Back from the turning shop. They want a six-axis industrial robot arm, floor-mounted, to tend a lathe from trays. It takes the finished part out and puts the next blank in during one visit to the chuck. We expect to sell 400 a year.

**Work**
- 10 kg at the tool face, gripper included, with its centre up to 100 mm in front of that face and 50 mm off its axis.
- Reach 1.4 m from the vertical axis to the tool face.
- Trays and lathe stand up to 140° either side of straight ahead. The arm should swing at 180°/s and be up to speed in half a second.
- Repeat within ±0.1 mm.
- Blanks are round steel, 38 to 44 mm across, up to 0.6 kg. We supply whatever holds the blanks. Their toolroom makes what touches the finished parts.

**Fitting in**
- The floor plate is 360 mm square, with four M16 threads on a 270 mm square. Two 12 mm pins stand 148 mm ahead of centre, 100 mm to either side. Only the foot must stay on the plate.
- Tool face to ISO 9409-1-50-4-M6.
- Controls sit in a separate cabinet, which is another order. It gives 220 V, and air at 6 bar. Everything connects at the back of the foot.
- Their hoist lifts 200 kg, with the hook 2 m above the plate. They swap arms themselves.

**Conditions**
- Coolant mist and chips: IP54.
- In a power cut nothing may sink.
- After a two-week shutdown the arm must still know its position, and routine upkeep mustn't lose it either.
- If control fails and one of the three big axes runs on, it must be stopped before the arm strikes itself.

# The design

**What the brief asks of each axis**

The worst case is the arm stretched out level, with 10 kg (98 N) centred 100 mm beyond the tool face. I estimate the moving links at 33 kg (lower arm), 14 kg (elbow), 9 kg (forearm) and 2.6 kg (wrist).

- J2: 98 N × 1.46 m = 143 N m for the load, and about 320 N m for the links.
- J1: inertia is about 62 kg m², of which the load is 25. Reaching 180°/s in 0.5 s takes 62 × 6.3 = 390 N m.

| Axis | Needs, N m | Motor rating × gearing | Reducer rating |
|---|---|---|---|
| J1 | 390 | 6 × 108.3 = 650 | 490 |
| J2 | 460 | 6 × 121 = 726 | 600 |
| J3 | 150 | 2.39 × 121 = 289 | 245 |
| J4 | 23 | 1.27 × 80 = 102 | 39 |
| J5 | 23 | 0.64 × 100 = 64 | 28 |
| J6 | 5 | 0.64 × 50 = 32 | 17 |

Motor figures are before losses, and J1's need leaves out the motor's own inertia. The reducers set the limits, so the cabinet's drivers must cap the wrist motors' current.

**Decisions**

1. **The elbow drive sits at the elbow.** A parallel link would keep it at the shoulder. But motor and reducer weigh about 7.1 kg, and at 614 mm that costs only 43 N m of J2's 600. The link would add pivots among the chips and restrict J3. Offsets of 135, 614, 620 and 115 mm, with a 90 mm rise at the elbow, put the tool face 1,489 mm out.

2. **One lower arm, on one side.** J2 and J3 have solid cycloidal reducers with coaxial motors on the far side. A second arm plate would have to pass outside J3's motor, which ends 152 mm from the middle plane. The single arm is ductile iron, because it carries all the bending and twist and iron is over twice as stiff as aluminium. Beyond it, the elbow, forearm and wrist castings are A356-T6, since their weight loads every axis behind them.

3. **J1 is hollow.** A coaxial motor would fill the centre and send the cables round the outside of a ±160° joint. Instead the motor stands beside the axis, and a 30-tooth pinion drives a 100-tooth centre gear on a hollow 32.5:1 reducer. Leads and air climb through a tube of 40 mm bore.

4. **Cables twist; they don't wind.** J1's 160° is spread over 650 mm between two clips (246°/m). J4's 190° is spread over 570 mm (333°/m). The leads are torsion cable for 360°/m.

5. **The wrist motors stay in the forearm.** A J6 motor behind the tool face would have to start clear of J5's output screws, about 22 mm ahead of that axis. With motor, reducer and flange the tool face then lies 22 + 96 + 27 + 15 = 160 mm out, against 115. The extra 45 mm and the motor's own weight add about 5 N m, which is all of J5's margin. So both motors lie across the forearm, 155 and 235 mm behind J5, and drive belts along the outsides of the fork's two cheeks. J6 continues through a shaft on the J5 axis and a pair of mitre gears. J4 has a hollow strain-wave unit, with its motor beside it, so the wrist leads pass through the middle.

6. **Two grippers on a 45° head.** One gripper would mean two visits to the chuck. Here half a turn of J6 exchanges the two. Three jaws at 75 N and friction of 0.15 hold 34 N; a 0.6 kg blank at 2 g needs 12 N. Only one gripper gets fingers.

7. **Joints rely on friction.** The shoulder hub has 12 M10 screws: 12 × 38 kN × 0.15 × 0.0537 m = 3,670 N m. An emergency stop at five times the rated torque asks 3,000. J3's hub holds 1,320 for 1,225 and J6's output 92 for 85, too close on an assumed friction, which must be measured before release.

8. **Stops at 2.5° beyond the range.** J1 to J3 meet polyurethane buffers. J1's strike a 25 mm mild-steel pin in the base. At full speed and reach the arm carries ½ × 62 × 3.48² = 375 J, so the pin is meant to bend and be replaced, which spares the casting. Running away at 4,500 rpm it would carry 587 J, and the pin is still to be worked out for that.

9. **Position survives without power.** Every motor has a brake and an absolute encoder. Two lithium cells feed the encoders through diodes, so one can be changed while the other holds the counts.

10. **Keeping coolant out.** A V-ring on the base's rim runs on a track under the turret. Covers lie on gaskets, and lip seals close the cable tube, J4 and the cross shaft.

**Making 400 a year**

- *Sand castings, milled:* base, turret, lower arm, elbow, forearm, wrist, junction cover and belt covers. The volume pays for patterns but hardly for dies of this size. Most walls get 1.2° of draft or more, and seats are milled 2 mm into the cast face.
- *Turned:* shafts, tubes, hubs and flanges. The two J1 gears are hobbed and case-hardened.
- *Laser-cut steel sheet and plate:* motor plates, panels, lids and lugs.
- *Moulded PA6:* the guard round J4's spinning tube.
- *Others:* elbow cover, tool head and fingers milled from solid; cable liner sawn from tube; gaskets die-cut; battery board etched and soldered.
- *Bought:* motors, reducers, bearings, belts, mitre gears, grippers, connectors, seals and cells.

**Assembly**

1. Fit the cable tube, stop pin and V-ring to the base.
2. Bolt the J1 reducer under the turret, lower the turret on to the base, and screw it fast from below.
3. Add the J1 motor, the J2 drive and the lower arm.
4. Build the elbow on the bench with J3, J4 and the forearm, then hang it on the arm.
5. Press the bearings of the J5 and J6 input shafts on to them on the bench, so no press force passes through a reducer.
6. Fit the wrist, then slide its motors on their slotted plates to tension the belts. Fit the belt covers, then the tool flange, the head and the grippers.
7. Draw in the tested harness, grease, and close the other covers.
8. Set the zeros: pins for J1 and J3, notches for the rest.

**Service**

A wrist belt is changed with the forearm hanging straight down, J2 at 20° and J3 at 70°, where a freed joint can let the tool swing but not fall. J4 to J6 stand at their notches. Before the old belt comes off, a line is drawn across the driven pulley and the part behind it, or on J4, where that part is 15 mm away, the housing 5 mm beside the pulley's rim; the brake holds the motor's pulley. The new belt must bring the line together again: a tooth out parts it by 5 mm, and a whole turn shows at the notch. A key across the notches wouldn't do, as it would have to hold J5 within half a tooth, which is 0.06 mm there.

Changing the J4 belt means unplugging four wrist leads under the elbow hatch and drawing them back. The encoders of J5 and J6 then lose their counts, but brakes and belts hold both joints still, so the cabinet must store the counts before the change and restore them after. The reducers have no dowels to the castings, so zeros are set again after one is changed.

**Check against the brief**

- 10 kg at the stated offset: the torque is met by motor and reducer on all six axes; J5 is closest, holding 23 of 28 N m. Acceleration of J2 to J6 comes on top and is to be tested. The tilting loads on the reducers' bearings, about 550 N m at J1, are to be confirmed with their suppliers.
- Reach 1.4 m: met, 1,489 mm.
- ±140°: met, ±160°.
- 180°/s: met, 199.5°/s at 3,600 rpm of a permitted 4,500. Half a second to speed: to be tested.
- ±0.1 mm: to be tested. Play in the J1 gears alone is 0.16 mm ÷ 75 ÷ 32.5 × 1,489 = 0.10 mm at the tool face, or ±0.05. Each minute of arc lost in J1's reducer adds 0.43 mm, so its supplier must state the play.
- Blanks of 38 to 44 mm: met, 35 to 47.
- Floor plate: met, the foot is 326 mm square and has the holes for the screws and pins. The connector box also stands on the plate and reaches 175 mm behind the centre, where the plate ends at 180. Tool face: met, four M6 on a 50 mm circle round a 31.5 mm recess.
- 220 V, 6 bar, connections at the back: met, with 220 V motors, 6 bar grippers and one rear panel.
- Hoist: met on an estimated 172 kg with the tool, to be weighed. The three eye bolts need a hook at least 1.4 m above the foot.
- IP54: to be tested.
- Nothing sinks: to be tested. J2's brake must hold 460 ÷ 121 = 3.8 N m, which its supplier has to confirm. J4 to J6 have a belt between brake and joint, so a broken belt frees that joint. With 10 kg on the tool face that can crush a hand, so the manual demands a fenced cell, and a prop under the tool before anyone reaches beneath it. The buyer has yet to say whether that will do; if not, these joints need brakes behind their belts.
- Two weeks without power: met, 0.6 mA × 336 h = 0.2 Ah of a cell's 2.4.
- Position kept through upkeep: met for changing a cell, to be tested for changing a belt. A tooth out on J4 would be 5 mm ÷ 25.5 ÷ 50 × 115 = 0.45 mm at the tool face, and the line across the pulley prevents it. If the new belt lies 0.5 mm differently on its pulley, that comes to 0.05 mm. Whether taught points return within 0.1 mm is to be tested. A belt that breaks in use still loses its joint's zero, which is then set again by the notch.
- Run-away stops: missed. With J2 at 90° and J3 at 75°, short of both buffers, the tool face would be inside the base, 62 mm from J1's axis and 153 mm up. A switch on their combined angle must cut the power in time. J2's and J3's buffers still lack sums.
- 400 a year: the processes are chosen for it; not costed.

Weak spots still open:
- J5's output screws hold 132 N m dry and 88 greasy. That covers the drive's 57 N m peak, but not a fivefold stop of 140, so a friction shim must go between reducer and wrist body.
- The tool line's loop stands about 300 mm out from the wrist, so the buyer must be asked for the lathe's door opening; if it is too narrow, the line must be rerouted.

design.py (build123d, millimetres) builds the pieces and their assembly, and ends with product, the parts list, where each made piece names the folder of its shop programs. Its other words: bodies: what moves as one, the first standing still; joins: how the copies of a body hold; joints: a tree, each at 0 in the pose drawn; couples: gears, screws, belts and cables; cables: drawn only; order: each copy with the way it comes from, and how far; show: about six seconds of the product at work; stands: false if it is held, hung or bolted down; mounted: what a wall, door or bench holds; yearly: how many are made in a year; spec: the ratings, loads, sizes and flows of such a product; drives: what moves each axis; tools: tool points with their payload. Part 1 of 5:

FILE: design.py
import functools
import itertools
import math
from dataclasses import dataclass

from build123d import *


# ---------------------------------------------------------------- axes and pose
SHOULDER_X, SHOULDER_Z = 135, 430  # J2 from the middle of the foot
LOWER_ARM = 614  # J2 to J3
ELBOW_RISE = 90  # J3 to the J4 line
FOREARM = 620  # J3 to J5, along the J4 line
FLANGE_X = 115  # J5 to the tool face
Q1, Q2, Q3, Q4, Q5, Q6 = 105, -9.5, 72.3, 28, 19.2, -17.7  # from zero: lower arm upright, forearm level, flange in line
RANGES = {"J1": (-160, 160), "J2": (-80, 145), "J3": (-145, 75), "J4": (-190, 190), "J5": (-120, 120), "J6": (-360, 360)}
OVERRUN = 2.5  # degrees beyond their ranges at which J1 to J3 meet their buffers

BASE = Rot(0, 0, -Q1)
TURRET = Location()
LOWER = Pos(SHOULDER_X, 0, SHOULDER_Z) * Rot(0, Q2, 0)
ELBOW = LOWER * Pos(0, 0, LOWER_ARM) * Rot(0, Q3, 0)
FORE = ELBOW * Pos(FOREARM, 0, ELBOW_RISE) * Rot(Q4, 0, 0)
WRIST = FORE * Rot(0, -Q5, 0)
TOOL = WRIST * Rot(Q6, 0, 0)

# ---------------------------------------------------------------- shop sizes
DRAFT, STOCK = 1.2, 2  # of the castings and the moulded guard; a seat is milled so far into a cast face
FIT = 0.04  # taken off a pilot that slides into its H7 seat
DRILL_POINT = 0.3  # the cone of a 118 degree drill, in diameters
REAM_SHORT = 0.6  # a reamer stops so far short of the floor of its hole
PRESS, GRIP, SLIDE = 0.012, 0.02, 0.02  # one ring of each bearing is tight, on a k6 shaft or in an N7 bore; the other slides in H7 or on g6
GASKET_SHEET, GASKET, FOAM_SHEET, FOAM = 1, 0.8, 2, 1.4  # the covers' gaskets, as cut and as squeezed
BUFFER_D, BUFFER_HIGH, BUFFER_STUD, BUFFER_STUD_LONG = 25, 10, 8, 10  # each is struck on its face and backed by a cast lug
MARK_WIDE = 5  # of the notches that line up across a joint at its zero
SEAT_LEAD, BUSH_WALL, BUSH_LIP = 0.3, 1, 3  # the lead-in of a bearing's seat on a shaft; the nylon bushes in the mouths of the cable tubes
PITCH = {3: 0.5, 4: 0.7, 5: 0.8, 6: 1.0, 8: 1.25, 10: 1.5}
CAP_SCREW = {3: (5.5, 2.5, 3.4, 6.5), 4: (7, 3, 4.5, 8), 5: (8.5, 4, 5.5, 10), 6: (10, 5, 6.6, 11), 8: (13, 6, 9, 18), 10: (16, 8, 11, 19)}  # ISO 4762: head, key, clearance hole, spot face
UP = (Align.CENTER, Align.CENTER, Align.MIN)
CUT = Mode.SUBTRACT


def near(y, x=0, z=0):
    """Planes that look along each axis. This one looks toward -y, and its coordinates are x and z."""
    return Plane((x, y, z), (1, 0, 0), (0, -1, 0))


def far(y, x=0, z=0):
    return Plane((x, y, z), (1, 0, 0), (0, 1, 0))


def ahead(x, y=0, z=0):
    return Plane((x, y, z), (0, 1, 0), (1, 0, 0))


def behind(x, y=0, z=0):
    return Plane((x, y, z), (0, 1, 0), (-1, 0, 0))


def above(z, x=0, y=0):
    return Plane((x, y, z), (1, 0, 0), (0, 0, 1))


def below(z, x=0, y=0):
    return Plane((x, y, z), (1, 0, 0), (0, 0, -1))


def polar(r, angle):
    return r * math.cos(math.radians(angle)), r * math.sin(math.radians(angle))


def ring(pitch_circle, count, start=0):
    return [polar(pitch_circle / 2, start + 360 * k / count) for k in range(count)]


def corners(u, v):
    return [(u, v), (-u, v), (-u, -v), (u, -v)]


def rod(plane, d, start, end, spots=((0, 0),), mode=Mode.ADD):
    """Round bosses, or with CUT holes, between two heights over a plane."""
    with Locations(*[plane.location * Pos(u, v, min(start, end)) for u, v in spots]):
        Cylinder(d / 2, abs(end - start), align=UP, mode=mode)


def block(x, y, z, mode=Mode.ADD):
    with Locations((min(x), min(y), min(z))):
        Box(abs(x[1] - x[0]), abs(y[1] - y[0]), abs(z[1] - z[0]), align=(Align.MIN,) * 3, mode=mode)


def spin(plane, profile, mode=Mode.ADD):
    """Revolves a profile of (radius, height) about a plane's z."""
    with BuildSketch(Plane(plane.origin, plane.x_dir, -plane.y_dir), mode=Mode.PRIVATE) as section:
        Polygon(*profile, align=None)
    revolve(section.sketch, Axis(plane.origin, plane.z_dir), mode=mode)


def wrapped(circles):
    """The face inside a band laid anticlockwise round circles (u, v, r): r < 0 is a hollow, r = 0 a corner."""
    runs = []
    for (u0, v0, r0), (u1, v1, r1) in zip(circles, circles[1:] + circles[:1]):
        turn = math.atan2(v1 - v0, u1 - u0) - math.acos((r0 - r1) / math.hypot(u1 - u0, v1 - v0))
        out = Vector(math.cos(turn), math.sin(turn))
        runs.append((Vector(u0, v0) + out * r0, Vector(u1, v1) + out * r1))
    edges = []
    for (start, end), (after, _), (_, _, r) in zip(runs, runs[1:] + runs[:1], circles[1:] + circles[:1]):
        edges.append(Edge.make_line(start, end))
        if r:
            edges.append(Edge.make_tangent_arc(end, end - start, after))
    return Face(Wire(edges))


def shrunk(circles, by):
    return [(u, v, r - by) for u, v, r in circles]


def flat_between(one, next_one, y):
    """The flat face between two circles of a side outline: z points out of it, and x runs on along it."""
    (u0, v0, r0), (u1, v1, r1) = one, next_one
    turn = math.atan2(v1 - v0, u1 - u0) - math.acos((r0 - r1) / math.hypot(u1 - u0, v1 - v0))
    u, v = math.cos(turn), math.sin(turn)
    return Plane((u0 + r0 * u, y, v0 + r0 * v), (-v, 0, u), (u, 0, v))


def lean(height, draft=DRAFT):
    return abs(height) * math.tan(math.radians(draft))


def oblong(u, v, r):
    """Circles for a rectangle from u[0] to u[1] and v[0] to v[1] with round corners."""
    return [(u[1] - r, v[1] - r, r), (u[0] + r, v[1] - r, r), (u[0] + r, v[0] + r, r), (u[1] - r, v[0] + r, r)]


def around(at, half_u, half_v, r):
    return oblong((at[0] - half_u, at[0] + half_u), (at[1] - half_v, at[1] + half_v), r)


def prism(plane, circles, start, end, mode=Mode.ADD):
    extrude(plane.offset(start) * wrapped(circles), end - start, dir=plane.z_dir, mode=mode)


def drafted(plane, circles, height, edge=0, draft=DRAFT):
    """A cast body that rises from a parting plane (sinks, if height is negative) with draft, its far edge rounded."""
    with BuildPart() as body:
        loft([plane * wrapped(circles), plane.offset(height) * wrapped(shrunk(circles, lean(height, draft)))], ruled=True)
        if edge:
            fillet(body.faces().sort_by(Axis(plane.origin, plane.z_dir * height))[-1].edges(), edge)
    return body.part


@dataclass
class Seat:
    """A stepped bore under a plane, as (diameter, depth); the diameters in leads have a lead-in chamfer."""

    plane: Plane
    steps: list
    leads: tuple = ()
    LEAD = 0.6

    def cut(self):
        profile, top = [(0, 0)], 0
        for d, depth in self.steps:
            mouth = [(d / 2 + self.LEAD, -top), (d / 2, -top - self.LEAD)] if d in self.leads else [(d / 2, -top)]
            profile += [*mouth, (d / 2, -depth)]
            top = depth
        spin(self.plane, [*profile, (0, -top)], CUT)


@dataclass
class Mark:
    """A zero mark: a round-ended notch under a plane, between two radii along an angle."""

    plane: Plane
    angle: float
    radii: tuple
    deep: float

    def outline(self):
        return [(*polar(r, self.angle), MARK_WIDE / 2) for r in (self.radii[0] + MARK_WIDE / 2, self.radii[1] + MARK_WIDE / 2)]

    def cut(self):
        prism(self.plane, self.outline(), -self.deep, 0, CUT)


@dataclass
class Screws:
    """A set of ISO 4762 screws on a link. The heads bear on the seat plane, sink deep in counterbores, and clamp grip;
    through is the thickness of a part that is tapped right through. All go in with thread locker, but for the earth screw, which has a lock washer.
    They are of class 12.9. Those that pass a drive's torque have their tightening torque in N m, and clamp bare, degreased faces (friction 0.15)."""

    name: str
    m: int
    length: int
    link: Location
    seat: Plane
    spots: list
    grip: float
    sink: float = 0
    through: float = 0
    finish: str = "black steel"
    sink_d: float = 0
    torque: float = 0

    def __post_init__(self):
        _, _, self.hole, usual = CAP_SCREW[self.m]
        self.sink_d = self.sink_d or usual
        self.deep = self.through or math.ceil(self.length - self.grip + 1.5 * PITCH[self.m])
        SCREW_SETS.append(self)

    def places(self, frame=Location()):
        return [frame.inverse() * self.seat.location * Pos(u, v) for u, v in self.spots]

    def clear(self, frame=Location()):
        plane = Plane(frame.inverse() * self.seat.location)
        rod(plane, self.hole, -self.grip, 0, self.spots, CUT)
        if self.sink:
            rod(plane, self.sink_d, 0, self.sink, self.spots, CUT)

    def tap(self, frame=Location()):
        plane = Plane(frame.inverse() * self.seat.location).offset(-self.grip)
        rod(plane, self.m, -self.deep, 0, self.spots, CUT)
        if not self.through:
            rod(plane, round(self.m - PITCH[self.m] + 0.01, 1), -self.deep - 2 * PITCH[self.m], 0, self.spots, CUT)

    def threads(self, frame):
        return [thread(p * Pos(0, 0, -self.grip), self.m, self.deep) for p in self.places(frame)]

    def sold_as(self):
        return f"ISO4762 M{self.m}x{self.length} 12.9" + f", tightened to {self.torque:g} N m" * bool(self.torque)

    def copies(self):
        return [self.link * p * make_cap_screw(self.m, self.length) for p in self.places()]

    def names(self):
        return [f"{self.name}-{k + 1}" for k in range(len(self.spots))]


SCREW_SETS = []


def thread(place, d, depth, pitch=None, male=False):
    return {"male": male, "d": d, "pitch": pitch or PITCH[d], "from": xyz(place), "to": xyz(place * Pos(0, 0, -depth))}


def xyz(place, *point):
    return [round(v, 3) for v in (place * Pos(*point) if point else place).position]


def way(place, *direction):
    return [round(v, 6) for v in ((place * Pos(*direction)).position - place.position).normalized()]


# ---------------------------------------------------------------- bought drives
@dataclass(frozen=True)
class Motor:
    """An AC servo motor to its frame's standard flange; it stands on z = 0 with the shaft up."""

    square: float
    flange: float
    pitch_circle: float
    screw: int
    pilot: float
    pilot_high: float
    shaft: float
    shaft_long: float
    key: tuple  # ISO 773: width, height, length
    stator: float  # the stator, brake and encoder end so far below the flange
    brake: float
    length: float


@dataclass(frozen=True)
class Clip:
    """A P-clip; reach runs from its screw to the middle of its loop."""

    bore: float
    screw: int
    reach: float
    wide: float
    wall: float
    legs: float

    @property
    def loop(self):
        return -self.reach, self.bore / 2 + self.wall


@dataclass(frozen=True)
class Connector:
    """A keyed in-line connector; its socket and its plug reach so far from where they meet."""

    wide: float
    high: float
    socket: float
    plug: float


MAIN_CONNECTOR, SMALL_CONNECTOR = Connector(14, 10, 22, 10), Connector(8.5, 10, 17, 8)  # either half passes every hole on its lead's way
CONNECTOR_NOSE, CONNECTOR_EAR, CONNECTOR_PEG, CONNECTOR_BARB, LEAD_SHEET = 7, (8, 1.6), (4, 4), 0.4, 1.9  # an ear's length and reach, a peg's place and size, and the plates that they snap into
LATCH_Z, LATCH_HALF = (-6, -3), 1.5  # a barb on the nose of each plug catches in a window of its socket
MOTOR_130 = Motor(130, 13, 145, 8, 110, 6, 22, 55, (6, 6, 32), 104, 130, 166)  # J1 and J2
MOTOR_80 = Motor(80, 8, 90, 6, 70, 3, 19, 35, (6, 6, 22), 84, 116, 140)  # J3
MOTOR_400 = Motor(60, 7, 70, 5, 50, 3, 14, 30, (5, 5, 12), 68, 96, 114)  # J4
MOTOR_200 = Motor(60, 7, 70, 5, 50, 3, 14, 30, (5, 5, 12), 52, 79, 96)  # J5 and J6
SMALL_PLUG, SMALL_PLUG_SCREW, SMALL_PLUG_GRIP = (18, 13, 6.5), -5, 3.3  # the flat plugs of the 60 mm motors
BELT_PITCH, BELT_WIDE, PULLEY_WIDE, PULLEY_BOSS = 5, 9, 12.7, 1.5  # HTD 5M
PULLEY_TEETH, HOLLOW_TEETH = 20, 32
J4_BELT_TEETH, J5_BELT_TEETH, J6_BELT_TEETH = 51, 82, 114
J1_RATIO, J2_RATIO, J3_RATIO, J4_RATIO, J5_RATIO, J6_RATIO = 32.5, 121, 121, 50, 100, 50  # of the reducers alone

# ---------------------------------------------------------------- base
FOOT, FOOT_HIGH, FOOT_HOLES, FOOT_HOLE = 326, 22, 270, 18  # four M16 on a 270 square
FOOT_SPOT = 34, 1.5  # the spot faces for their washers, across and deep
JACK_HOLES = corners(100, 148)  # M10, for levelling
FOOT_DOWELS, FOOT_DOWEL = [(148, 100), (148, -100)], 12  # H7, for the pins of the cell that put an exchanged arm back in its place
BASE_R, BASE_BORE, BASE_TOP, BASE_TAPER = 155, 290, 168, 3
V_RING_D, V_RING_WALL, V_RING_Z, V_RING_TRACK = 300, 6.5, (164, 172), (147, 163)  # V-ring VL-300 on the rim of the base; its lip runs on a track under the skirt
WEB_LOW, WEB_TOP, CARRIER_SEAT = 52, 66, 67  # the floor that carries J1
PANEL_X, BOX_HALF, BOX_TOP = -175, 86, 150  # connector box on the far side
WINDOW_X, WINDOW_HALF, WINDOW_R = -122, 68, 20  # the box opens into the base, and its window ends in the floor with round corners
WINDOW_RIM_WIDE, WINDOW_RIM_HIGH = 12, 12  # a rim on the floor carries that edge from wall to wall
PANEL_OPENING = oblong((-WINDOW_HALF, WINDOW_HALF), (20, 136), 10)
PANEL_SHEET, BATTERY_SHEET = 4.76, 3.42
PANEL_FACE = PANEL_X - GASKET - PANEL_SHEET
BATTERY_FACE = PANEL_FACE - GASKET  # the inside of the battery cover
PANEL_OUTLINE = oblong((-82, 82), (8, 147), 6)
BATTERY_AT, POWER_AT, SIGNAL_AT, AIR_AT, BOARD_AT, CELL_Y = (-7, 102), (-20, 43), (46, 41), (62, 64), (27, 102), -27  # y and z on the panel
POWER_HOLES = corners(41.5, 16)  # 83 x 32, of a size 10B bulkhead housing
TOOL_AIR_AT = [(AIR_AT[0], AIR_AT[1] + 15 * k) for k in (1, 2, 3, 4)]  # bulkhead unions, two for each gripper
UNION_THREAD, UNION_INSIDE = 10, 17  # M10 x 1; the inner collet ends so far behind the face
BOARD_SIZE, BOARD_HOLES, BOARD_STAND = (30, 46), [(0, 19), (0, -19)], 8
BOARD_SOCKETS, SOCKET_PITCH, SOCKET_HIGH = {"J1": (-8, 10), "J2": (5.5, 10), "J3": (-1.25, -9)}, 2.5, 7  # pin 1 of each JST XH socket
CELL_D, CELL_LONG, CELL_ROWS = 14.5, 50.5, (22, -22)  # ER14505, and the rows of their clips' screws
CELL_CLIP = Clip(CELL_D, 3, 12.75, 8, 1, 1)

J1_CARRIER, J1_CASE, J1_FLANGE, J1_FLANGE_Z, J1_TOP = 176, 184, 222, (96, 116), 131  # hollow cycloidal reducer
J1_HUB, J1_HUB_TOP, J1_BORE = 84, 139, 48
GEAR_MODULE, GEAR_TEETH, PINION_TEETH, GEAR_BACKLASH = 1.5, 100, 30, 0.08
GEAR_Z, GEAR_WIDE, PINION_Z, PINION_WIDE, PINION_LONG, PINION_HUB = 137, 16, 136, 18, 40, 36
J1_MOTOR_ANGLE = 76  # so far round that the motor stands clear of the upright
J1_MOTOR_AT = polar(GEAR_MODULE * (GEAR_TEETH + PINION_TEETH) / 2, J1_MOTOR_ANGLE)
TUBE_D, TUBE_BORE, TUBE_FLANGE, TUBE_SPIGOT, TUBE_TOP = 45, 40, 67, 10, 185  # cable tube, with a bush at each end; the harness fills 37% of their bore
J1_LUG_R, J1_LUG_HALF, J1_LUG_LOW, J1_BUFFER_AT = (113, 142), 16, 85, (127.5, 99.5)  # the turret's lug of the J1 stop, and its buffers' radius and height
# They meet a pin of soft steel in the base. It bears the drive's stall; an overrun at full speed and reach (375 J) bends it by 27 degrees at 27 kN, and it is replaced.
STOP_PIN, STOP_DRILL, STOP_PIN_Z, STOP_BOSS, STOP_BOSS_Z = 25, 24.5, (26, 112), 56, (16, 70)
STOP_PIN_AT = (round((J1_LUG_HALF + BUFFER_HIGH + STOP_PIN / 2) / math.sin(math.radians(RANGES["J1"][1] + OVERRUN))), 0)
J1_ZERO_AT, ZERO_PIN, ZERO_DEEP = polar(167, 160), 6, 8  # at zero a pin drops through the skirt into the connector box

RING_CORD, RING_GLAND = 2, 1.5  # the O-rings that keep the grease from the carriers' screws, and the depth of their recesses
J1_RING, HUB_RING, TUBE_SEAT = 76, 50, CARRIER_SEAT - RING_GLAND
HARNESS_CLIP, HARNESS_BEND = Clip(26, 6, 22, 15, 2.8, 2), 35  # one in the base and one in the turret grip all the leads, and keep J1's twist between them
BUNDLE_CLIP_PLANE, BUNDLE_SPACER = Plane((-70, 52, WEB_LOW), (*polar(1, 25), 0), (0, 0, -1)), 10  # under the floor; its x runs along the harness
EARTH_ANGLE, EARTH_PALM, EARTH_WASHER = 150, 1.7, 0.6
GREASE_INLET = below(WEB_LOW, 0, -34).location * Rot(0, 0, 90)  # J1 is greased from under its reducer, and lets out at the top
GREASE_UNION_Z, BASE_DRAFT = 38, math.degrees(math.atan(BASE_TAPER / (BASE_TOP - FOOT_HIGH)))
GREASE_UNION = Pos(0, lean(GREASE_UNION_Z - FOOT_HIGH, BASE_DRAFT) - BASE_R, GREASE_UNION_Z) * Rot(90 - BASE_DRAFT, 0, 0)

BASE_TOP_SEAT = Seat(above(CARRIER_SEAT + 4), [(J1_CARRIER, 4), (J1_RING, 4 + RING_GLAND), (TUBE_D + 5.4, 4 + 2 * RING_GLAND), (TUBE_D, CARRIER_SEAT + 4 - WEB_LOW)], (J1_CARRIER, TUBE_D))
BASE_UNDER_SEAT = Seat(below(WEB_LOW - 1), [(164, 1)])
TUBE_SCREWS = Screws("Cable tube screw", 4, 12, BASE, above(TUBE_SEAT + 5), ring(58, 3, 60), 5)
BUNDLE_SCREW = Screws("Bundle clip screw", 6, 20, BASE, BUNDLE_CLIP_PLANE.offset(BUNDLE_SPACER + HARNESS_CLIP.legs), [(0, HARNESS_CLIP.reach)], BUNDLE_SPACER + HARNESS_CLIP.legs)
STOP_PIN_SCREW = Screws("Stop pin screw", 8, 25, BASE, below(STOP_BOSS_Z[0] + STOCK), [STOP_PIN_AT], STOP_PIN_Z[0] - STOP_BOSS_Z[0] - STOCK, STOCK)
EARTH_SCREW = Screws("Earth screw", 5, 10, BASE, below(WEB_LOW - EARTH_PALM - EARTH_WASHER), [polar(52, EARTH_ANGLE)], EARTH_PALM + EARTH_WASHER, finish="bright steel")
J1_CARRIER_SCREWS = Screws("J1 carrier screw", 8, 30, BASE, below(WEB_LOW), ring(140, 12, 15), CARRIER_SEAT - WEB_LOW, torque=37)  # at 24 kN each they hold 3020 N m, and an emergency stop asks 2450
PANEL = behind(PANEL_FACE)
PANEL_SCREWS = Screws("Panel screw", 5, 14, BASE, PANEL, [(u, -v) for u in (-75, 75) for v in (15, 78, 140)], PANEL_SHEET + GASKET)
BATTERY_SCREWS = Screws("Battery cover screw", 4, 8, BASE, behind(BATTERY_FACE - BATTERY_SHEET), [(BATTERY_AT[0] + u, v - BATTERY_AT[1]) for u, v in corners(56, 22)], BATTERY_SHEET + GASKET, through=PANEL_SHEET)
POWER_SCREWS = Screws("Connector screw", 4, 14, BASE, PANEL.offset(3.5), [(POWER_AT[0] + u, v - POWER_AT[1]) for u, v in POWER_HOLES], 3.5 + PANEL_SHEET)
CELL_SCREWS = Screws("Cell clip screw", 3, 4, BASE, ahead(BATTERY_FACE + CELL_CLIP.legs), [(CELL_Y, BATTERY_AT[1] + v) for v in CELL_ROWS], CELL_CLIP.legs, through=BATTERY_SHEET)
BOARD_SCREWS = Screws("Board screw", 3, 6, BASE, ahead(BATTERY_FACE + BOARD_STAND + 1.6), [(BOARD_AT[0] + u, BOARD_AT[1] + v) for u, v in BOARD_HOLES], 1.6)

# ---------------------------------------------------------------- turret
SKIRT_R, SKIRT_LOW, SKIRT_TOP = 185, 170, 185
SKIRT_HOLES = [polar(171, a) for a in range(120, 420, 30)]  # M8, every 30 degrees but under the motor
BOSS_R, PINION_BULGE, PINION_ROOM = 120, 34, 56  # J1 gear case under the skirt
DRUM_R, DRUM_TOP, TURRET_WALL = 149, 250, 9
UPRIGHT_Y, UPRIGHT_DRAFT, BARREL_R = (-58, 26), 1, 103
UPRIGHT = [(146, 140, 10), (264, 250, -110), (SHOULDER_X, SHOULDER_Z, BARREL_R), (94, 452, 58), (-24, 310, 30), (-58, 140, 10)]
JUNCTION_Y, JUNCTION_COVER_DEEP, CONDUIT_AT = -128, 13, (28, 299)
JUNCTION_SCALLOPS = (16, 22)  # round the cover's screws; the top one lies in the wider
JUNCTION = [(57, 226, 15), (61, 260, 10), (*CONDUIT_AT, 22), (-11, 316, 13), (-56, 252, 11), (-56, 223, 11)]
JUNCTION_OPENING = [(44, 230, 8), (46, 262, 8), (*CONDUIT_AT, 14), (-10, 292, 8), (-39, 252, 8), (-39, 230, 8)]
JUNCTION_ROOM = [(66, SKIRT_TOP, 0), (60, 258, 4), (*CONDUIT_AT, 15), (-10, 308, 6), (-46, 248, 4), (-54, SKIRT_TOP, 0)]
EYE_BOSSES = [(-69, -74, 318), (-64, 131, 294)]
EYE_WEB = [(*EYE_BOSSES[0][:2], 19), (-34, -62, 16)], 304  # the web from the near boss to the upright, and its top
# The arm is lifted by all three eyes with J1 at 0, J2 at 12 and J3 at 75, from a hook 1.4 m or more over its foot: the slings then pass behind the elbow.
TOP_EYE_AT, EYE_SIZES = (150, 1, 540), (8, 8, 10)  # the third eye takes most of the weight; the lower arm's lug passes it however its ring is turned
EYE_SHANK = {8: 13, 10: 17}  # DIN 580
DRUM_PLAN = [(-70, 176, 14), (-176, 176, 14), (-176, JUNCTION_Y + 15, 14), (-52, JUNCTION_Y + 15, 14), (-52, -55, 14)]
LID_SHEET, LID_GROMMET = 2.28, (-113, 20)
LID_HOLE, J2_HOLE, LID_LANES, J2_LANES = 25, 30, [(4.5, 0, 8), (-4.5, 0, 6)], [(-5, 0, 8), (5, 0, 6)]  # the grommets, and the places and sizes of their cables
LID_OUTLINE = [(-97, 52, 5), (-120, 48, 9), (-50, 0, 90), (-120, -48, 9), (-97, -52, 5)]
LID_OPENING = oblong((-130, -98), (-34, 36), 10)
J1_PAD_Z, PLINTH_TOP, GATE_FLAT = 191, 199, 182.5
J2_MOTOR_Y, J2_MOTOR_RECESS, J2_CABLE_HOLE, BRACE_HOLE = 18, 182, (8, 352), (16, 365)  # the brace that holds the arm in transport is screwed to the last
JUNCTION_TAG = near(JUNCTION_Y + 1, -73, 232).location  # a small tapped hole beside the junction cover
J2_FLANGE, J2_BODY, J2_CARRIER, J2_FLANGE_Y, J2_BACK_Y = 183, 160, 140, (-46, -28), -7  # cycloidal reducer
CARRIER_Y = -76  # the output faces of J2 and J3
STOP_Y, J2_PAD, J2_BACK_STOP = -40, (159, 250), 65  # the buffers' plane, the pad in the upright's hollow, and the place on its slope
J2_STOPS = [flat_between(*UPRIGHT[3:5], STOP_Y).location * Pos(J2_BACK_STOP, 0), Plane((J2_PAD[0], STOP_Y, J2_PAD[1]), (0, 0, 1), (1, 0, 0)).location]
J1_BUFFERS = [Pos(-J1_BUFFER_AT[0], side * J1_LUG_HALF, J1_BUFFER_AT[1]) * Rot(-side * (90 + DRAFT), 0, 0) for side in (1, -1)]
TURRET_PLUGS = [  # M8 grease outlets of J1 and J2, and their depths
    (Rot(0, 0, J1_MOTOR_ANGLE - 7.5) * ahead(SKIRT_R, 0, (SKIRT_LOW + SKIRT_TOP) / 2).location, 67),
    (ahead(SHOULDER_X + BARREL_R, 0, SHOULDER_Z).location, 45),
]
UPRIGHT_INSIDE = Plane(Pos(0, UPRIGHT_Y[1] - TURRET_WALL + lean(SKIRT_TOP, UPRIGHT_DRAFT), 0) * Rot(90 + UPRIGHT_DRAFT, 0, 0))  # of its far wall
HARNESS_ARCH_Z, ARM_CLIP_AT = 325, (2 * HARNESS_BEND - HARNESS_CLIP.reach, 266)  # the harness rises from the tube, arches over and comes down through the turret's clip
MAIN_PLATE, MAIN_PLATE_POSTS, MAIN_POST = oblong((-32, 24), (224, 270), 3), [(-26, 232), (-26, 263)], (5, 8, 80, 8)  # behind the junction cover, on posts (thread, flats, length, stud)
MAIN_SOCKETS = {"J1 power": (11, 234), "J1 encoder": (-10, 234), "J2 power": (11, 249), "J2 encoder": (-10, 249)}
MAIN_PLATE_AT = UPRIGHT_INSIDE.offset(MAIN_POST[2]).location
TURRET_MARK = Mark(near(UPRIGHT_Y[0], SHOULDER_X, SHOULDER_Z), 0, (90, BARREL_R), 9)

J1_FACE_SEAT = Seat(below(J1_FLANGE_Z[1] - STOCK), [(J1_FLANGE + 3, STOCK)])
J1_CASE_SEAT = Seat(below(J1_FLANGE_Z[1]), [(J1_CASE, J1_TOP + 0.3 - J1_FLANGE_Z[1])], (J1_CASE,))
J1_SEAL_SEAT = Seat(below(SKIRT_LOW), [(62, 7.5), (TUBE_D + 2, TUBE_TOP + BUSH_LIP + 1 - SKIRT_LOW)], (62,))
J1_MOTOR_SEAT = Seat(above(J1_PAD_Z, *J1_MOTOR_AT), [(MOTOR_130.pilot + 5.4, 1.5), (MOTOR_130.pilot, 7)])
J2_CASE_SEAT = Seat(near(UPRIGHT_Y[0], SHOULDER_X, SHOULDER_Z), [(192, J2_FLANGE_Y[1] - UPRIGHT_Y[0]), (J2_BODY, J2_BACK_Y + 0.3 - UPRIGHT_Y[0])], (J2_BODY,))
J2_MOTOR_SEAT = Seat(far(J2_MOTOR_Y, SHOULDER_X, SHOULDER_Z), [(MOTOR_130.pilot + 5.4, 1.5), (MOTOR_130.pilot, 7)])
J1_CASE_SCREWS = Screws("J1 case screw", 10, 40, TURRET, below(J1_FLANGE_Z[0]), ring(204, 8, 22.5 - J1_MOTOR_ANGLE), J1_FLANGE_Z[1] - J1_FLANGE_Z[0], torque=73)  # at 38 kN each they hold 4650 N m
GEAR_SCREWS = Screws("Centre gear screw", 5, 16, TURRET, above(GEAR_Z + 10), ring(68, 6), GEAR_Z + 10 - J1_HUB_TOP)
J1_MOTOR_SCREWS = Screws("J1 motor screw", 8, 25, TURRET, above(J1_PAD_Z + MOTOR_130.flange, *J1_MOTOR_AT), ring(MOTOR_130.pitch_circle, 4, 45), MOTOR_130.flange)
J2_CASE_SCREWS = Screws("J2 case screw", 6, 30, TURRET, near(J2_FLANGE_Y[0], SHOULDER_X, SHOULDER_Z), ring(172, 20), J2_FLANGE_Y[1] - J2_FLANGE_Y[0], torque=15.5)  # at 13 kN each they hold 3350 N m, and an emergency stop asks 3000
J2_MOTOR_SCREWS = Screws("J2 motor screw", 8, 25, TURRET, far(J2_MOTOR_Y + MOTOR_130.flange, SHOULDER_X, SHOULDER_Z), ring(MOTOR_130.pitch_circle, 4, 45), MOTOR_130.flange)
J2_GEAR_SCREW = Screws("J2 input screw", 6, 35, TURRET, near(-58, SHOULDER_X, SHOULDER_Z), [(0, 0)], 58 + J2_MOTOR_Y - MOTOR_130.shaft_long)
JUNCTION_SCREWS = Screws("Junction cover screw", 5, 16, TURRET, near(JUNCTION_Y - GASKET - 7), [(-11, 314), (-57, 240), (61, 248), (61, 224)], 7 + GASKET, JUNCTION_COVER_DEEP - 7, finish="bright steel", sink_d=JUNCTION_SCALLOPS[0])
LID_SCREWS = Screws("Lid screw", 4, 10, TURRET, above(DRUM_TOP + FOAM + LID_SHEET), [(-123, -46), (-123, 46)], LID_SHEET + FOAM, through=TURRET_WALL, finish="bright steel")
ARM_CLIP_SCREW = Screws("Harness clip screw", 6, 10, TURRET, UPRIGHT_INSIDE.offset(HARNESS_CLIP.legs), [ARM_CLIP_AT], HARNESS_CLIP.legs, through=TURRET_WALL + 0.2)
MAIN_PLATE_SCREWS = Screws("Main lead plate screw", MAIN_POST[0], 8, TURRET, Plane(MAIN_PLATE_AT).offset(LEAD_SHEET), MAIN_PLATE_POSTS, LEAD_SHEET)

# ---------------------------------------------------------------- lower arm
ARM_BACK, ARM_PARTING, ARM_FACE, ARM_WALL = -60, -84, -134, 13
HUB_FLOOR, CHANNEL_FLOOR, HUB_RIM, CHANNEL_END = -96, -90, -103, 573
SHOULDER_HUB, ELBOW_HUB, SHOULDER_FLAT = 94, 71, 92.3
ARM_OUTLINE = [(0, 0, SHOULDER_HUB), (684, 170, -600), (43, 450, 40), (0, LOWER_ARM, ELBOW_HUB), (-98, 492, -70), (-153, 160, -120)]
PLATE_SHEET = 1.9
PLATE_OUTLINE = [(74, 126, 3), (76, 444, 3), (-22, 441, 3), (-26, 143, 3)]
CONDUIT_D, CONDUIT_BORE, CONDUIT_PITCH = 34.5, 28, 4
CONDUIT_RUN = [(6, -123.5, -16), (23, -112.5, 128), (23, -112.5, 562)]  # its free loop to the turret begins near the J2 axis, so it stays slack through the whole range
CUFF_D, CUFF_LONG = 38.5, 28  # the rubber sleeves under the saddles
SADDLES, SADDLE_SHEET = (180, 546), 1.2
SADDLE_Y = CONDUIT_RUN[1][1] + CUFF_D / 2
ARM_RIBS, ARM_LUG_TOP = (194, 277, 363, 447), STOP_Y + 15
ARM_DRAINS, ARM_DRAIN = [(x, z) for x in (0, 52) for z in (218, 415)], 8.5  # they hold the casting on the mill and drain the channel
J3_FLANGE, J3_BODY, J3_CARRIER, J3_FLANGE_Y, J3_BACK_Y = 133, 113, 94, (-50, -36), -14  # cycloidal reducer

SHOULDER_HUB_SEAT = Seat(far(ARM_BACK), [(J2_BODY + 4, 12), (J2_CARRIER, ARM_BACK - CARRIER_Y), (HUB_RING, ARM_BACK - CARRIER_Y + RING_GLAND)], (J2_CARRIER,))
ELBOW_HUB_SEAT = Seat(far(ARM_BACK, 0, LOWER_ARM), [(J3_BODY + 4, 12), (J3_CARRIER, ARM_BACK - CARRIER_Y), (HUB_RING, ARM_BACK - CARRIER_Y + RING_GLAND)], (J3_CARRIER,))
J2_CLUSTERS = [polar(r, a + turn) for turn in (0, 120, 240) for r, a in ((41, 0), (58, -17), (58, 0), (58, 17))]
J3_ROWS = [(side * x, z) for side in (-1, 1) for x, z in ((31, 21), (33, 0), (31, -21))]
SHOULDER_SCREWS = Screws("Shoulder hub screw", 10, 35, LOWER, near(HUB_FLOOR + 1.5), J2_CLUSTERS, CARRIER_Y - HUB_FLOOR - 1.5, 1.5, finish="white paint", torque=73)  # at 38 kN each they hold 3670 N m
ELBOW_SCREWS = Screws("Elbow hub screw", 10, 35, LOWER, near(HUB_FLOOR + 1.5, 0, LOWER_ARM), J3_ROWS, CARRIER_Y - HUB_FLOOR - 1.5, 1.5, finish="white paint", torque=80)  # at 41 kN each they hold 1320 N m
PLATE_SCREWS = Screws("Harness plate screw", 5, 12, LOWER, near(ARM_FACE - PLATE_SHEET), [(-20, 156), (72, 141), (72, 431), (-18, 420)], PLATE_SHEET, finish="bright steel")
SADDLE_SCREWS = Screws("Saddle screw", 5, 10, LOWER, near(SADDLE_Y - SADDLE_SHEET), [(CONDUIT_RUN[1][0] + u, z) for z in SADDLES for u in (-26, 26)], SADDLE_SHEET, finish="bright steel")
J2_NIPPLE_ANGLE, J2_NIPPLE_Y, J2_GREASE_R, J2_GREASE_WAY = 274, -86, 18, 5  # J2 is greased from under the rim of the hub, 30 clear of the conduit, by a way to the inside of its O-ring
J2_NIPPLE = Rot(0, -J2_NIPPLE_ANGLE, 0) * ahead(SHOULDER_HUB, J2_NIPPLE_Y).location
J2_GREASE_OUTLET = Rot(0, -J2_NIPPLE_ANGLE, 0) * far(CARRIER_Y - RING_GLAND, J2_GREASE_R).location
J2_GREASE_DEEP = (SHOULDER_HUB - J2_GREASE_R + J2_GREASE_WAY, CARRIER_Y - RING_GLAND - J2_NIPPLE_Y)  # from the nipple, and from the outlet
J3_NIPPLE = near(HUB_FLOOR, 0, LOWER_ARM + 25).location
GREASE_WAY, GREASE_WAY_D, GREASE_WAY_LONG = far(CARRIER_Y - RING_GLAND, 0, LOWER_ARM + 20.5).location * Rot(-8, 0, 0), 4, 12  # from inside J3's O-ring into the hole under its nipple, near enough square for the drill to start
ARM_MARK = Mark(far(ARM_BACK), 0, (SHOULDER_HUB - 6, SHOULDER_HUB), 6)

# ---------------------------------------------------------------- elbow
ELBOW_Y, J3_MOTOR_Y, ELBOW_BARREL = (-56, 112), 12, 74
BOX_X, BOX_Z, BOX_EDGE = (-48, 155), (41.5, 140), 7
BULKHEAD_X, ELBOW_COVER_THICK, ELBOW_COVER_EDGE = (6, 16), 7, 2
ELBOW_ROOM = [(101, 128, 5), (-45, 128, 5), (-45, 83, 5), (-36, 72, -6), (-15, 68, 5), (14, 57, -6), (30, 53, 5), (101, 53, 5)]  # y and z
ELBOW_COVER = [(104, 131, 7), (-48, 131, 7), (-48, 73, 7), (-20, 65, 5), (12, 54, -6), (26, 48, 5), (104, 50, 7)]
J4_RING, J4_RING_END, J4_FLANGE_X = 120, 185, (186, 204)
J4_UNIT_OD, J4_UNIT_BODY, J4_UNIT_FLANGE, J4_UNIT_BACK, J4_UNIT_OUT, J4_UNIT_INPUT = 115, 90, 9, 27.5, 21, 33.5  # hollow strain wave unit 25
HUB_SEAL, HUB_DISC, HUB_END, HUB_PILOT, HUB_PILOT_LONG = 70, 112, 196, 40, 3.5
LINER_D, LINER_WALL, LINER_X = 25.4, 1.5, (-25, HUB_END)
DRIVE_TUBE_BORE, DRIVE_TUBE_X = 29, (-24, BOX_X[1] - J4_UNIT_INPUT)
BELT_TROUGH_R, BELT_TROUGH_X, BELT_TROUGH_RAMP = 30, (BOX_X[0] + 9, BULKHEAD_X[0]), 4  # cored into the floor, where the belt runs round the hollow pulley
J3_MOTOR_POCKET = oblong((-42, 42), (-42, 40.8), 10)
MOTOR_PLATE, ELBOW_ZERO_PIN, ZERO_PIN_AT = 6.35, 5, (3, -84)  # at zero a pin slides through the lug into the lower arm
ELBOW_PLUG = (behind(-ELBOW_BARREL, -6).location, 37)  # M8 grease outlet of J3
GLAND_AT, AIR_OUTLET, TOOL_LINE_AT, J3_CABLE_AT = (92, 108), (25, 116), (76, -18), (131, 82)
GLAND_BOSS, FITTING_D, FITTING_HIGH, BAND_AT, BAND_WIDE, CONDUIT_THREAD = (46, 3), 38, 19, 10, 6, 32
ELBOW_BARRELS = [(0, 0, ELBOW_BARREL), (30, -2, ELBOW_BARREL), (140, 50, 10), (20, 70, 10)]
ELBOW_COVER_FACE, ELBOW_COVER_SCALLOP = BOX_X[0] - GASKET - ELBOW_COVER_THICK, 16
J3_PAD_AT, J3_PAD_X, J3_PAD_WINDOW, J3_PAD_BOSS = (-38.5, 109.5), ELBOW_COVER_FACE - 1, BUFFER_D + 1.5, 33  # J3's backward stop is a pad of the casting that stands through the cover
J3_PAD_RIB = [(BOX_X[0] + 8, *J3_PAD_AT, J3_PAD_BOSS), (BULKHEAD_X[0], -47, 115, 20)]  # x, y, z and diameter; it takes the blow along the wall into the bulkhead
J3_STOPS = [Plane((J3_PAD_X, STOP_Y, J3_PAD_AT[1]), (0, 0, -1), (-1, 0, 0)).location, flat_between(*ELBOW_BARRELS[1:3], STOP_Y).location * Pos(60, 0, -lean(STOP_Y))]
LEAD_HOLLOW_AT, LEAD_HOLLOW = (-17, 87), (26, 3.5)  # inside the cover, where the wrist's leads turn
HATCH, HATCH_OPENING, HATCH_Z, HATCH_SHEET = oblong((22, 124), (0, 98), 5), oblong((32, 116), (11, 87), 8), 142, 2.28  # over the J4 motor's plugs and the connectors of J3, J5 and J6
LEDGE_X, LEDGE_Y, LEDGE_Z, LEDGE_SCREW_Y = (76, 97), (3, 25), (119, 126), 18  # under the hatch; it carries the connectors' plate and the clip that takes J4's twist
HATCH_PLATE, HATCH_PLATE_ARM = oblong((69, 79), (12, 86), 2), oblong((69, LEDGE_X[1]), (12, 28), 2)
HATCH_SOCKETS = {name: (74, 37 + 9 * k) for k, name in enumerate(("J5 encoder", "J6 power", "J5 power", "J6 encoder", "J3 power", "J3 encoder"))}  # their pegs
WRIST_CLIP, WRIST_BEND = Clip(12, 4, 12, 10, 1, 1), 19
WRIST_LEADS_AT, WRIST_LEADS_HOLE, WRIST_LANES = (-38, ELBOW_RISE), 20, [(u, v, 5) for u, v in corners(3, 3)]  # they turn freely in a grommet in the bulkhead, which holds them off the belt
GUARD_D, GUARD_BELL, GUARD_FLANGE, GUARD_WALL, GUARD_BELL_LONG = 42, 58, 74, 1.5, 16  # keeps the leads from the drive tube and its screws
GUARD_X = (BULKHEAD_X[1] + 1, BOX_X[1] - J4_UNIT_BACK)
J4_MARK_ANGLE, J4_MARK_RADII = 180, (J4_RING / 2 - 2, J4_RING / 2)


def belt_centres(teeth, small, large):
    """The distance between two pulleys for a belt of so many teeth."""
    r1, r2, c = small * BELT_PITCH / math.tau, large * BELT_PITCH / math.tau, 100
    for _ in range(30):
        a = math.asin((r2 - r1) / c)
        c = (teeth * BELT_PITCH - r1 * (math.pi - 2 * a) - r2 * (math.pi + 2 * a)) / (2 * math.cos(a))
    return c


J4_MOTOR_Y = belt_centres(J4_BELT_TEETH, PULLEY_TEETH, HOLLOW_TEETH)
J4_PLATE_POCKET = oblong((J4_MOTOR_Y - 35.5, J4_MOTOR_Y + 35.5), (ELBOW_RISE - 41.8, ELBOW_RISE + 41.8), 6.5)
J3_CASE_SEAT = Seat(near(ELBOW_Y[0]), [(J3_FLANGE + 3, J3_FLANGE_Y[1] - ELBOW_Y[0]), (J3_BODY, J3_BACK_Y + 0.3 - ELBOW_Y[0])], (J3_BODY,))
J3_MOTOR_SEAT = Seat(far(J3_MOTOR_Y), [(MOTOR_80.pilot + 4, 1.1), (MOTOR_80.pilot, 4)])
J4_UNIT_SEAT = Seat(ahead(BOX_X[1], 0, ELBOW_RISE), [(J4_UNIT_BODY, 35)], (J4_UNIT_BODY,))
J4_BEARING_SEAT = Seat(behind(BULKHEAD_X[0] - STOCK, 0, ELBOW_RISE), [(47 + SLIDE, 7.3 + STOCK), (43, BULKHEAD_X[1] - BULKHEAD_X[0] + STOCK)], (47 + SLIDE,))
J3_CASE_SCREWS = Screws("J3 case screw", 5, 30, ELBOW, near(J3_FLANGE_Y[0]), ring(123, 16, 11.25), J3_FLANGE_Y[1] - J3_FLANGE_Y[0], torque=9)  # at 9.3 kN each they hold 1370 N m, and an emergency stop asks 1225
J3_MOTOR_SCREWS = Screws("J3 motor screw", 6, 18, ELBOW, far(J3_MOTOR_Y + MOTOR_80.flange), ring(MOTOR_80.pitch_circle, 4, 45), MOTOR_80.flange)
J3_GEAR_SCREW = Screws("J3 input screw", 5, 45, ELBOW, near(-58), [(0, 0)], 58 + J3_MOTOR_Y - MOTOR_80.shaft_long)
J4_RING_SCREWS = Screws("J4 ring screw", 4, 35, ELBOW, ahead(J4_RING_END - 5, 0, ELBOW_RISE), ring(102, 12, 15), J4_RING_END - 5 - BOX_X[1], 5.1, torque=3.2)  # at 4 kN each they hold 370 N m, and an emergency stop asks 195
J4_HUB_SCREWS = Screws("J4 hub screw", 4, 20, ELBOW, ahead(HUB_END - 5, 0, ELBOW_RISE), ring(57, 12, Q4), HUB_END - 5 - BOX_X[1] - J4_UNIT_OUT, 5, torque=4.5)  # at 5.8 kN each they hold 300 N m
DRIVE_TUBE_SCREWS = Screws("Drive tube screw", 3, 8, ELBOW, behind(DRIVE_TUBE_X[1] - 4, 0, ELBOW_RISE), ring(42, 6), 4)
J4_PLATE_SPOTS = corners(22, 36)
J4_PLATE_SCREWS = Screws("J4 plate screw", 4, 14, ELBOW, behind(BULKHEAD_X[0] - MOTOR_PLATE, J4_MOTOR_Y, ELBOW_RISE), J4_PLATE_SPOTS, MOTOR_PLATE, through=BULKHEAD_X[1] - BULKHEAD_X[0])
J4_MOTOR_SCREWS = Screws("J4 motor screw", 5, 12, ELBOW, ahead(BULKHEAD_X[0] + MOTOR_400.flange, J4_MOTOR_Y, ELBOW_RISE), ring(MOTOR_400.pitch_circle, 4, 45), MOTOR_400.flange, through=MOTOR_PLATE)
ELBOW_COVER_SCREWS = Screws("Elbow cover screw", 4, 12, ELBOW, behind(BOX_X[0] - GASKET - 3), [(-48, -131), (104, -131), (104, -50), (-48, -73)], 3 + GASKET, ELBOW_COVER_THICK - 3, finish="bright steel", sink_d=ELBOW_COVER_SCALLOP)
HATCH_SCREWS = Screws("Hatch screw", 4, 10, ELBOW, above(HATCH_Z + GASKET + HATCH_SHEET), [(x, y) for x in (28, 118) for y in (6, 92)], HATCH_SHEET + GASKET, through=9, finish="bright steel")
HATCH_PLATE_SCREW = Screws("Lead plate screw", 4, 8, ELBOW, above(LEDGE_Z[1] + LEAD_SHEET), [(81, LEDGE_SCREW_Y)], LEAD_SHEET, through=LEDGE_Z[1] - LEDGE_Z[0])

WRIST_CLIP_SCREW = Screws("Wrist clip screw", 4, 10, ELBOW, HATCH_PLATE_SCREW.seat.offset(WRIST_CLIP.legs), [(92.5, LEDGE_SCREW_Y)], LEAD_SHEET + WRIST_CLIP.legs, through=HATCH_PLATE_SCREW.through)
GUARD_SCREWS = Screws("Guard screw", 3, 8, ELBOW, behind(GUARD_X[1] - 3, 0, ELBOW_RISE), ring(66, 3, 90), 3)

# ---------------------------------------------------------------- forearm, from the wrist centre
NECK_X = (J4_FLANGE_X[1] - FOREARM, -328, -278)
FORE_REAR, FORE_R, FORE_HALF = -264, (44, 50), 56
FORE_OUTLINE = [(0, 0, FORE_R[1]), (FORE_REAR, 0, FORE_R[0])]
FORK_ROOT, FORK_HALF = -100, 39
MOTOR_ROOM = [(-114, 30, 8), (FORE_REAR, 0, 38), (-114, -30, 8)]
J5_MOTOR_X, J6_MOTOR_X = -belt_centres(J5_BELT_TEETH, PULLEY_TEETH, PULLEY_TEETH), -belt_centres(J6_BELT_TEETH, PULLEY_TEETH, PULLEY_TEETH)
WRIST_MOTOR_Y, WRIST_PLATE, WRIST_PLATE_SPOTS = 45, (92, 64), corners(39, 24)
WRIST_PLATE_POCKET = (48.5, 33, 6.5)
NECK_COLLAR = 90
NECK_SHOULDER = [(NECK_X[1] - 16, 27, 27, 26), (NECK_X[1], 31.5, 30.5, 28), (NECK_X[1] + 22, 41, 34, 26), (NECK_X[2], 48, 40, 20)]  # from the neck to the body: x, half width, half height, corner radius
NECK_SHOULDER_WALL = 10.5  # the core follows the shoulder, so that its corners are no heavier than the neck that feeds them
PULLEY_Y = 62  # the inner sides of the wrist pulleys
COVER_HIGH, COVER_WALL, COVER_CROWN, COVER_SCALLOP = 23, 3.5, 11, 8.5
COVER_OUTLINE = shrunk(FORE_OUTLINE, 1.5)
COVER_SPOTS = [(-302, 0), (45, 0), *((x, side * z) for x, z in ((-275, 37), (-141, 41), (-79, 42)) for side in (1, -1))]
FLAT_BODY, FLAT_CIRCLE, FLAT_STEP, FLAT_OUTPUT, FLAT_SPLINE, FLAT_BORE = 70, 64, 58, 45, 50, 13  # flat strain wave unit 20
FLAT_LONG, FLAT_PROUD, FLAT_FLANGE, FLAT_FLANGE_THICK = 27, 4.5, 82, 6  # that of J5 has a flange
WAVE_HUB, WAVE_BORE, WAVE_CIRCLE, WAVE_FLANGE = (-20, -14.6), 14, 26, (33, 3)  # the wave generator, under the output face, and the flange of its shaft
J5_OUTPUT_Y, J5_SEAT_Y, J5_WEB, J5_CIRCLE = -28, -47, 6, 34
CAP_THICK, CAP_LIP = 6.5, 1  # the cap that carries the J5 input bearing
NECK_BORE, BUNG_X = (54, 44), (NECK_X[1] - 18, NECK_X[1] - 3)  # a bung in the neck takes J4's twist from the wrist leads
CHEEK_HOLE, CHEEK_HOLE_D = (-60, 41), 3  # through the far cheek, beside the root of the fork
CHEEK_LAND = 9  # the belt cover's gasket closes it with a land, and has one on each side so that it goes on either way
TOOL_LINE_D, LUG_X, LUG_Y = 16, (-264, -134, -20), -50
LUG_SHEET, LUG_WIDE, LUG_REACH, LUG_SLOT, TIE_WIDE, TIE_THICK = 3.42, 16, 30, (-26, -22), 4.8, 1  # the lugs that the tool line is tied to
LINE_AT = (-LUG_REACH - TOOL_LINE_D / 2, LUG_SHEET / 2)  # from the foot of a lug's screw

FORE_FLANGE_SEAT = Seat(behind(J4_FLANGE_X[0] - FOREARM), [(HUB_DISC, HUB_END - J4_FLANGE_X[0])], (HUB_DISC,))
J5_UNIT_SEAT = Seat(near(-FORE_HALF), [(FLAT_FLANGE + 1, FORE_HALF + J5_SEAT_Y), (FLAT_BODY, FORE_HALF - FORK_HALF)], (FLAT_BODY,))
J5_BEARING_SEAT = Seat(far(FORE_HALF), [(78 - GRIP, 12), (73, FORE_HALF - FORK_HALF)], (78 - GRIP,))
FORE_MARKS = [Mark(FORE_FLANGE_SEAT.plane, J4_MARK_ANGLE, J4_MARK_RADII, 4), Mark(far(FORE_HALF), 90, (FORE_R[1] - 3.5, FORE_R[1]), FORE_HALF - FORK_HALF)]  # of J4 and J5
FORE_SCREWS = Screws("Forearm screw", 5, 18, FORE, ahead(NECK_X[0]), ring(102, 12, 15), J4_FLANGE_X[1] - HUB_END, through=HUB_END - J4_FLANGE_X[0], finish="white paint", torque=6.3)
J5_UNIT_SCREWS = Screws("J5 unit screw", 3, 12, FORE, near(J5_SEAT_Y - FLAT_FLANGE_THICK), ring(FLAT_FLANGE - 6, 12, 15), FLAT_FLANGE_THICK, through=-J5_SEAT_Y - FORK_HALF, torque=1.4)
CAP_SCREWS = Screws("Bearing cap screw", 3, 8, FORE, near(J5_OUTPUT_Y - FLAT_LONG - 3.3), ring(60, 6), 3.3, CAP_THICK - 3.3)
J5_WAVE_SCREWS = Screws("J5 shaft screw", 3, 8, FORE, near(J5_OUTPUT_Y + WAVE_HUB[0] - WAVE_FLANGE[1]), ring(WAVE_CIRCLE, 4, 45), WAVE_FLANGE[1], through=WAVE_HUB[1] - WAVE_HUB[0])
J5_PLATE_SCREWS = Screws("J5 plate screw", 4, 14, FORE, near(-WRIST_MOTOR_Y - MOTOR_PLATE, J5_MOTOR_X), WRIST_PLATE_SPOTS, MOTOR_PLATE, through=12)
J6_PLATE_SCREWS = Screws("J6 plate screw", 4, 14, FORE, far(WRIST_MOTOR_Y + MOTOR_PLATE, J6_MOTOR_X), WRIST_PLATE_SPOTS, MOTOR_PLATE, through=12)
J5_MOTOR_SCREWS = Screws("J5 motor screw", 5, 12, FORE, far(MOTOR_200.flange - WRIST_MOTOR_Y, J5_MOTOR_X), ring(MOTOR_200.pitch_circle, 4, 45), MOTOR_200.flange, through=MOTOR_PLATE)
J6_MOTOR_SCREWS = Screws("J6 motor screw", 5, 12, FORE, near(WRIST_MOTOR_Y - MOTOR_200.flange, J6_MOTOR_X), ring(MOTOR_200.pitch_circle, 4, 45), MOTOR_200.flange, through=MOTOR_PLATE)
NEAR_COVER_SCREWS = Screws("Near cover screw", 3, 12, FORE, near(-FORE_HALF - GASKET - 5), COVER_SPOTS, 5 + GASKET, COVER_HIGH - 5, finish="bright steel", sink_d=COVER_SCALLOP)
FAR_COVER_SCREWS = Screws("Far cover screw", 3, 12, FORE, far(FORE_HALF + GASKET + 5), COVER_SPOTS, 5 + GASKET, COVER_HIGH - 5, finish="bright steel", sink_d=COVER_SCALLOP)
FORE_SLOPE = math.degrees(math.asin((FORE_R[1] - FORE_R[0]) / -FORE_REAR))
FORE_TOP = Plane(Rot(0, -FORE_SLOPE, 0) * Pos(0, 0, FORE_R[1]) * Rot(DRAFT, 0, 0))  # the near half of the forearm's back
LUG_SCREWS = Screws("Line lug screw", 4, 10, FORE, FORE_TOP.offset(LUG_SHEET), [(x, LUG_Y) for x in LUG_X], LUG_SHEET, finish="bright steel")

# ---------------------------------------------------------------- wrist and tool
WRIST_R, WRIST_HALF, NOSE_D, NOSE_RING, NOSE_X = 40, 37, 70, 80, (66, 82)
J6_OUTPUT_X, J6_CASE_LONG, OUTPUT_CIRCLE = 100, 19, 22
FINE_CORD, FINE_GLAND, RING_RELIEF = 1.5, 1.1, (10, 0.5)  # the wrist's O-rings, and the relief behind each pilot bearing
BEVEL_MODULE, BEVEL_TEETH, BEVEL_FACE, BEVEL_BACK, BEVEL_BORE, BEVEL_SCREW = 1.5, 20, 6, 28, 12, 23.5  # mitre gears
BEVEL_TOE = BEVEL_MODULE * BEVEL_TEETH / 2 - BEVEL_FACE * math.sqrt(0.5)
BEVEL_FRONT, BEVEL_SHAFT_END, BEVEL_WASHER = BEVEL_TOE + 1.5, 13, (15, 5.3, 2)  # an end screw draws each gear, its shim and the bearing's inner ring against the shaft's collar
BEVEL_SHIM = 1  # picked in steps of 0.1 to set the mesh
CIRCLIP_GROOVE, CIRCLIP_SLOT, CIRCLIP_THICK, CIRCLIP_BAND, CIRCLIP_LUG, CIRCLIP_GAP = 14.3, 1.1, 1, 2.2, 3.6, 3.3  # DIN 471 15 x 1, behind the cross shaft's outer bearing
TRUNNION_D, TRUNNION_PILOT, TRUNNION_Y = 60, 44, (BEVEL_BACK + BEVEL_SHIM, PULLEY_Y - PULLEY_BOSS)
TRUNNION_BEARING_Y, CROSS_BEARING_Y, CROSS_SEAL_Y, J6_BEARING_X = FORE_HALF - 12, (TRUNNION_Y[0], 48.1), TRUNNION_Y[1] - 5.5, BEVEL_BACK + BEVEL_SHIM
FLANGE_D, FLANGE_CIRCLE, FLANGE_RECESS, FLANGE_DOWEL = 63, 50, 31.5, 6  # ISO 9409-1-50-4-M6; 6.5 of the recess is free over the screws
FLANGE_WEB, FLANGE_PILOT, FLANGE_NECK = 3.5, 3.5, (56, 3)
STEM_FLANGE, STEM_FLANGE_THICK, STEM_D, STEM_LONG, STEM_PILOT, STEM_DOWEL = 67, 8, 35, 46, 16, 12.5
STEM_PILOT_LONG, STEM_PILOT_RELIEF = 4, 0.5  # the pilot ends so far over the floor of its seat, so that the head bears on the shoulder alone
HEAD_SIZE, HEAD_FACE, HEAD_BACK, HEAD_PAD, HEAD_SINK = 52, 31, 18, 51, 14
GRIPPER_D, GRIPPER_HIGH, JAW_TOP, JAW_WIDE, JAW_R, JAW_STROKE = 50, 32, 35, 8, (7, 23), 3
FINGER_R, FINGER_WIDE, FINGER_FOOT, FINGER_HIGH, JAW_ANGLES = (7, 20.5, 27), 11, 6, 27, (30, 150, 270)

HEAD = Pos(FLANGE_X + STEM_LONG + HEAD_BACK, 0, 0) * Rot(0, -45, 0)
GRIPPERS = [HEAD * below(-HEAD_FACE).location, HEAD * ahead(HEAD_FACE).location * Rot(0, 0, 180)]
J5_OUTPUT_SEAT = Seat(near(-WRIST_HALF), [(FLAT_STEP + 2, WRIST_HALF + J5_OUTPUT_Y - FLAT_PROUD + 0.5), (FLAT_OUTPUT, WRIST_HALF + J5_OUTPUT_Y), (RING_RELIEF[0], WRIST_HALF + J5_OUTPUT_Y + RING_RELIEF[1])], (FLAT_OUTPUT,))  # closed with flange sealant
TRUNNION_SEAT = Seat(far(WRIST_HALF), [(TRUNNION_PILOT + 4, FINE_GLAND), (TRUNNION_PILOT, WRIST_HALF - J5_OUTPUT_Y - J5_WEB)], (TRUNNION_PILOT,))
J6_SEAT_DEEP = NOSE_X[1] - J6_OUTPUT_X + FLAT_LONG
J6_UNIT_SEAT = Seat(ahead(NOSE_X[1]), [(FLAT_BODY, J6_SEAT_DEEP), (FLAT_STEP, J6_SEAT_DEEP + FINE_GLAND), (46, NOSE_X[1] - J6_BEARING_X - 15), (42 + SLIDE, NOSE_X[1] - J6_BEARING_X), (36, NOSE_X[1] - 8)], (FLAT_BODY, 42 + SLIDE))
WRIST_MARKS = [Mark(far(WRIST_HALF), 90, (WRIST_R - 6, WRIST_R), 6), Mark(ahead(NOSE_X[1]), 0, (NOSE_RING / 2 - 2.5, NOSE_RING / 2), 6)]  # of J5 and J6
J5_OUTPUT_SCREWS = Screws("J5 output screw", 5, 14, WRIST, far(J5_OUTPUT_Y + J5_WEB), ring(J5_CIRCLE, 8, 22.5), J5_WEB, torque=6.3)  # at 6.5 kN each they hold 132 N m, and 88 greasy
TRUNNION_SCREWS = Screws("Trunnion screw", 3, 30, WRIST, far(TRUNNION_Y[1] - 4), ring(53, 6, 30), TRUNNION_Y[1] - 4 - WRIST_HALF, 4)
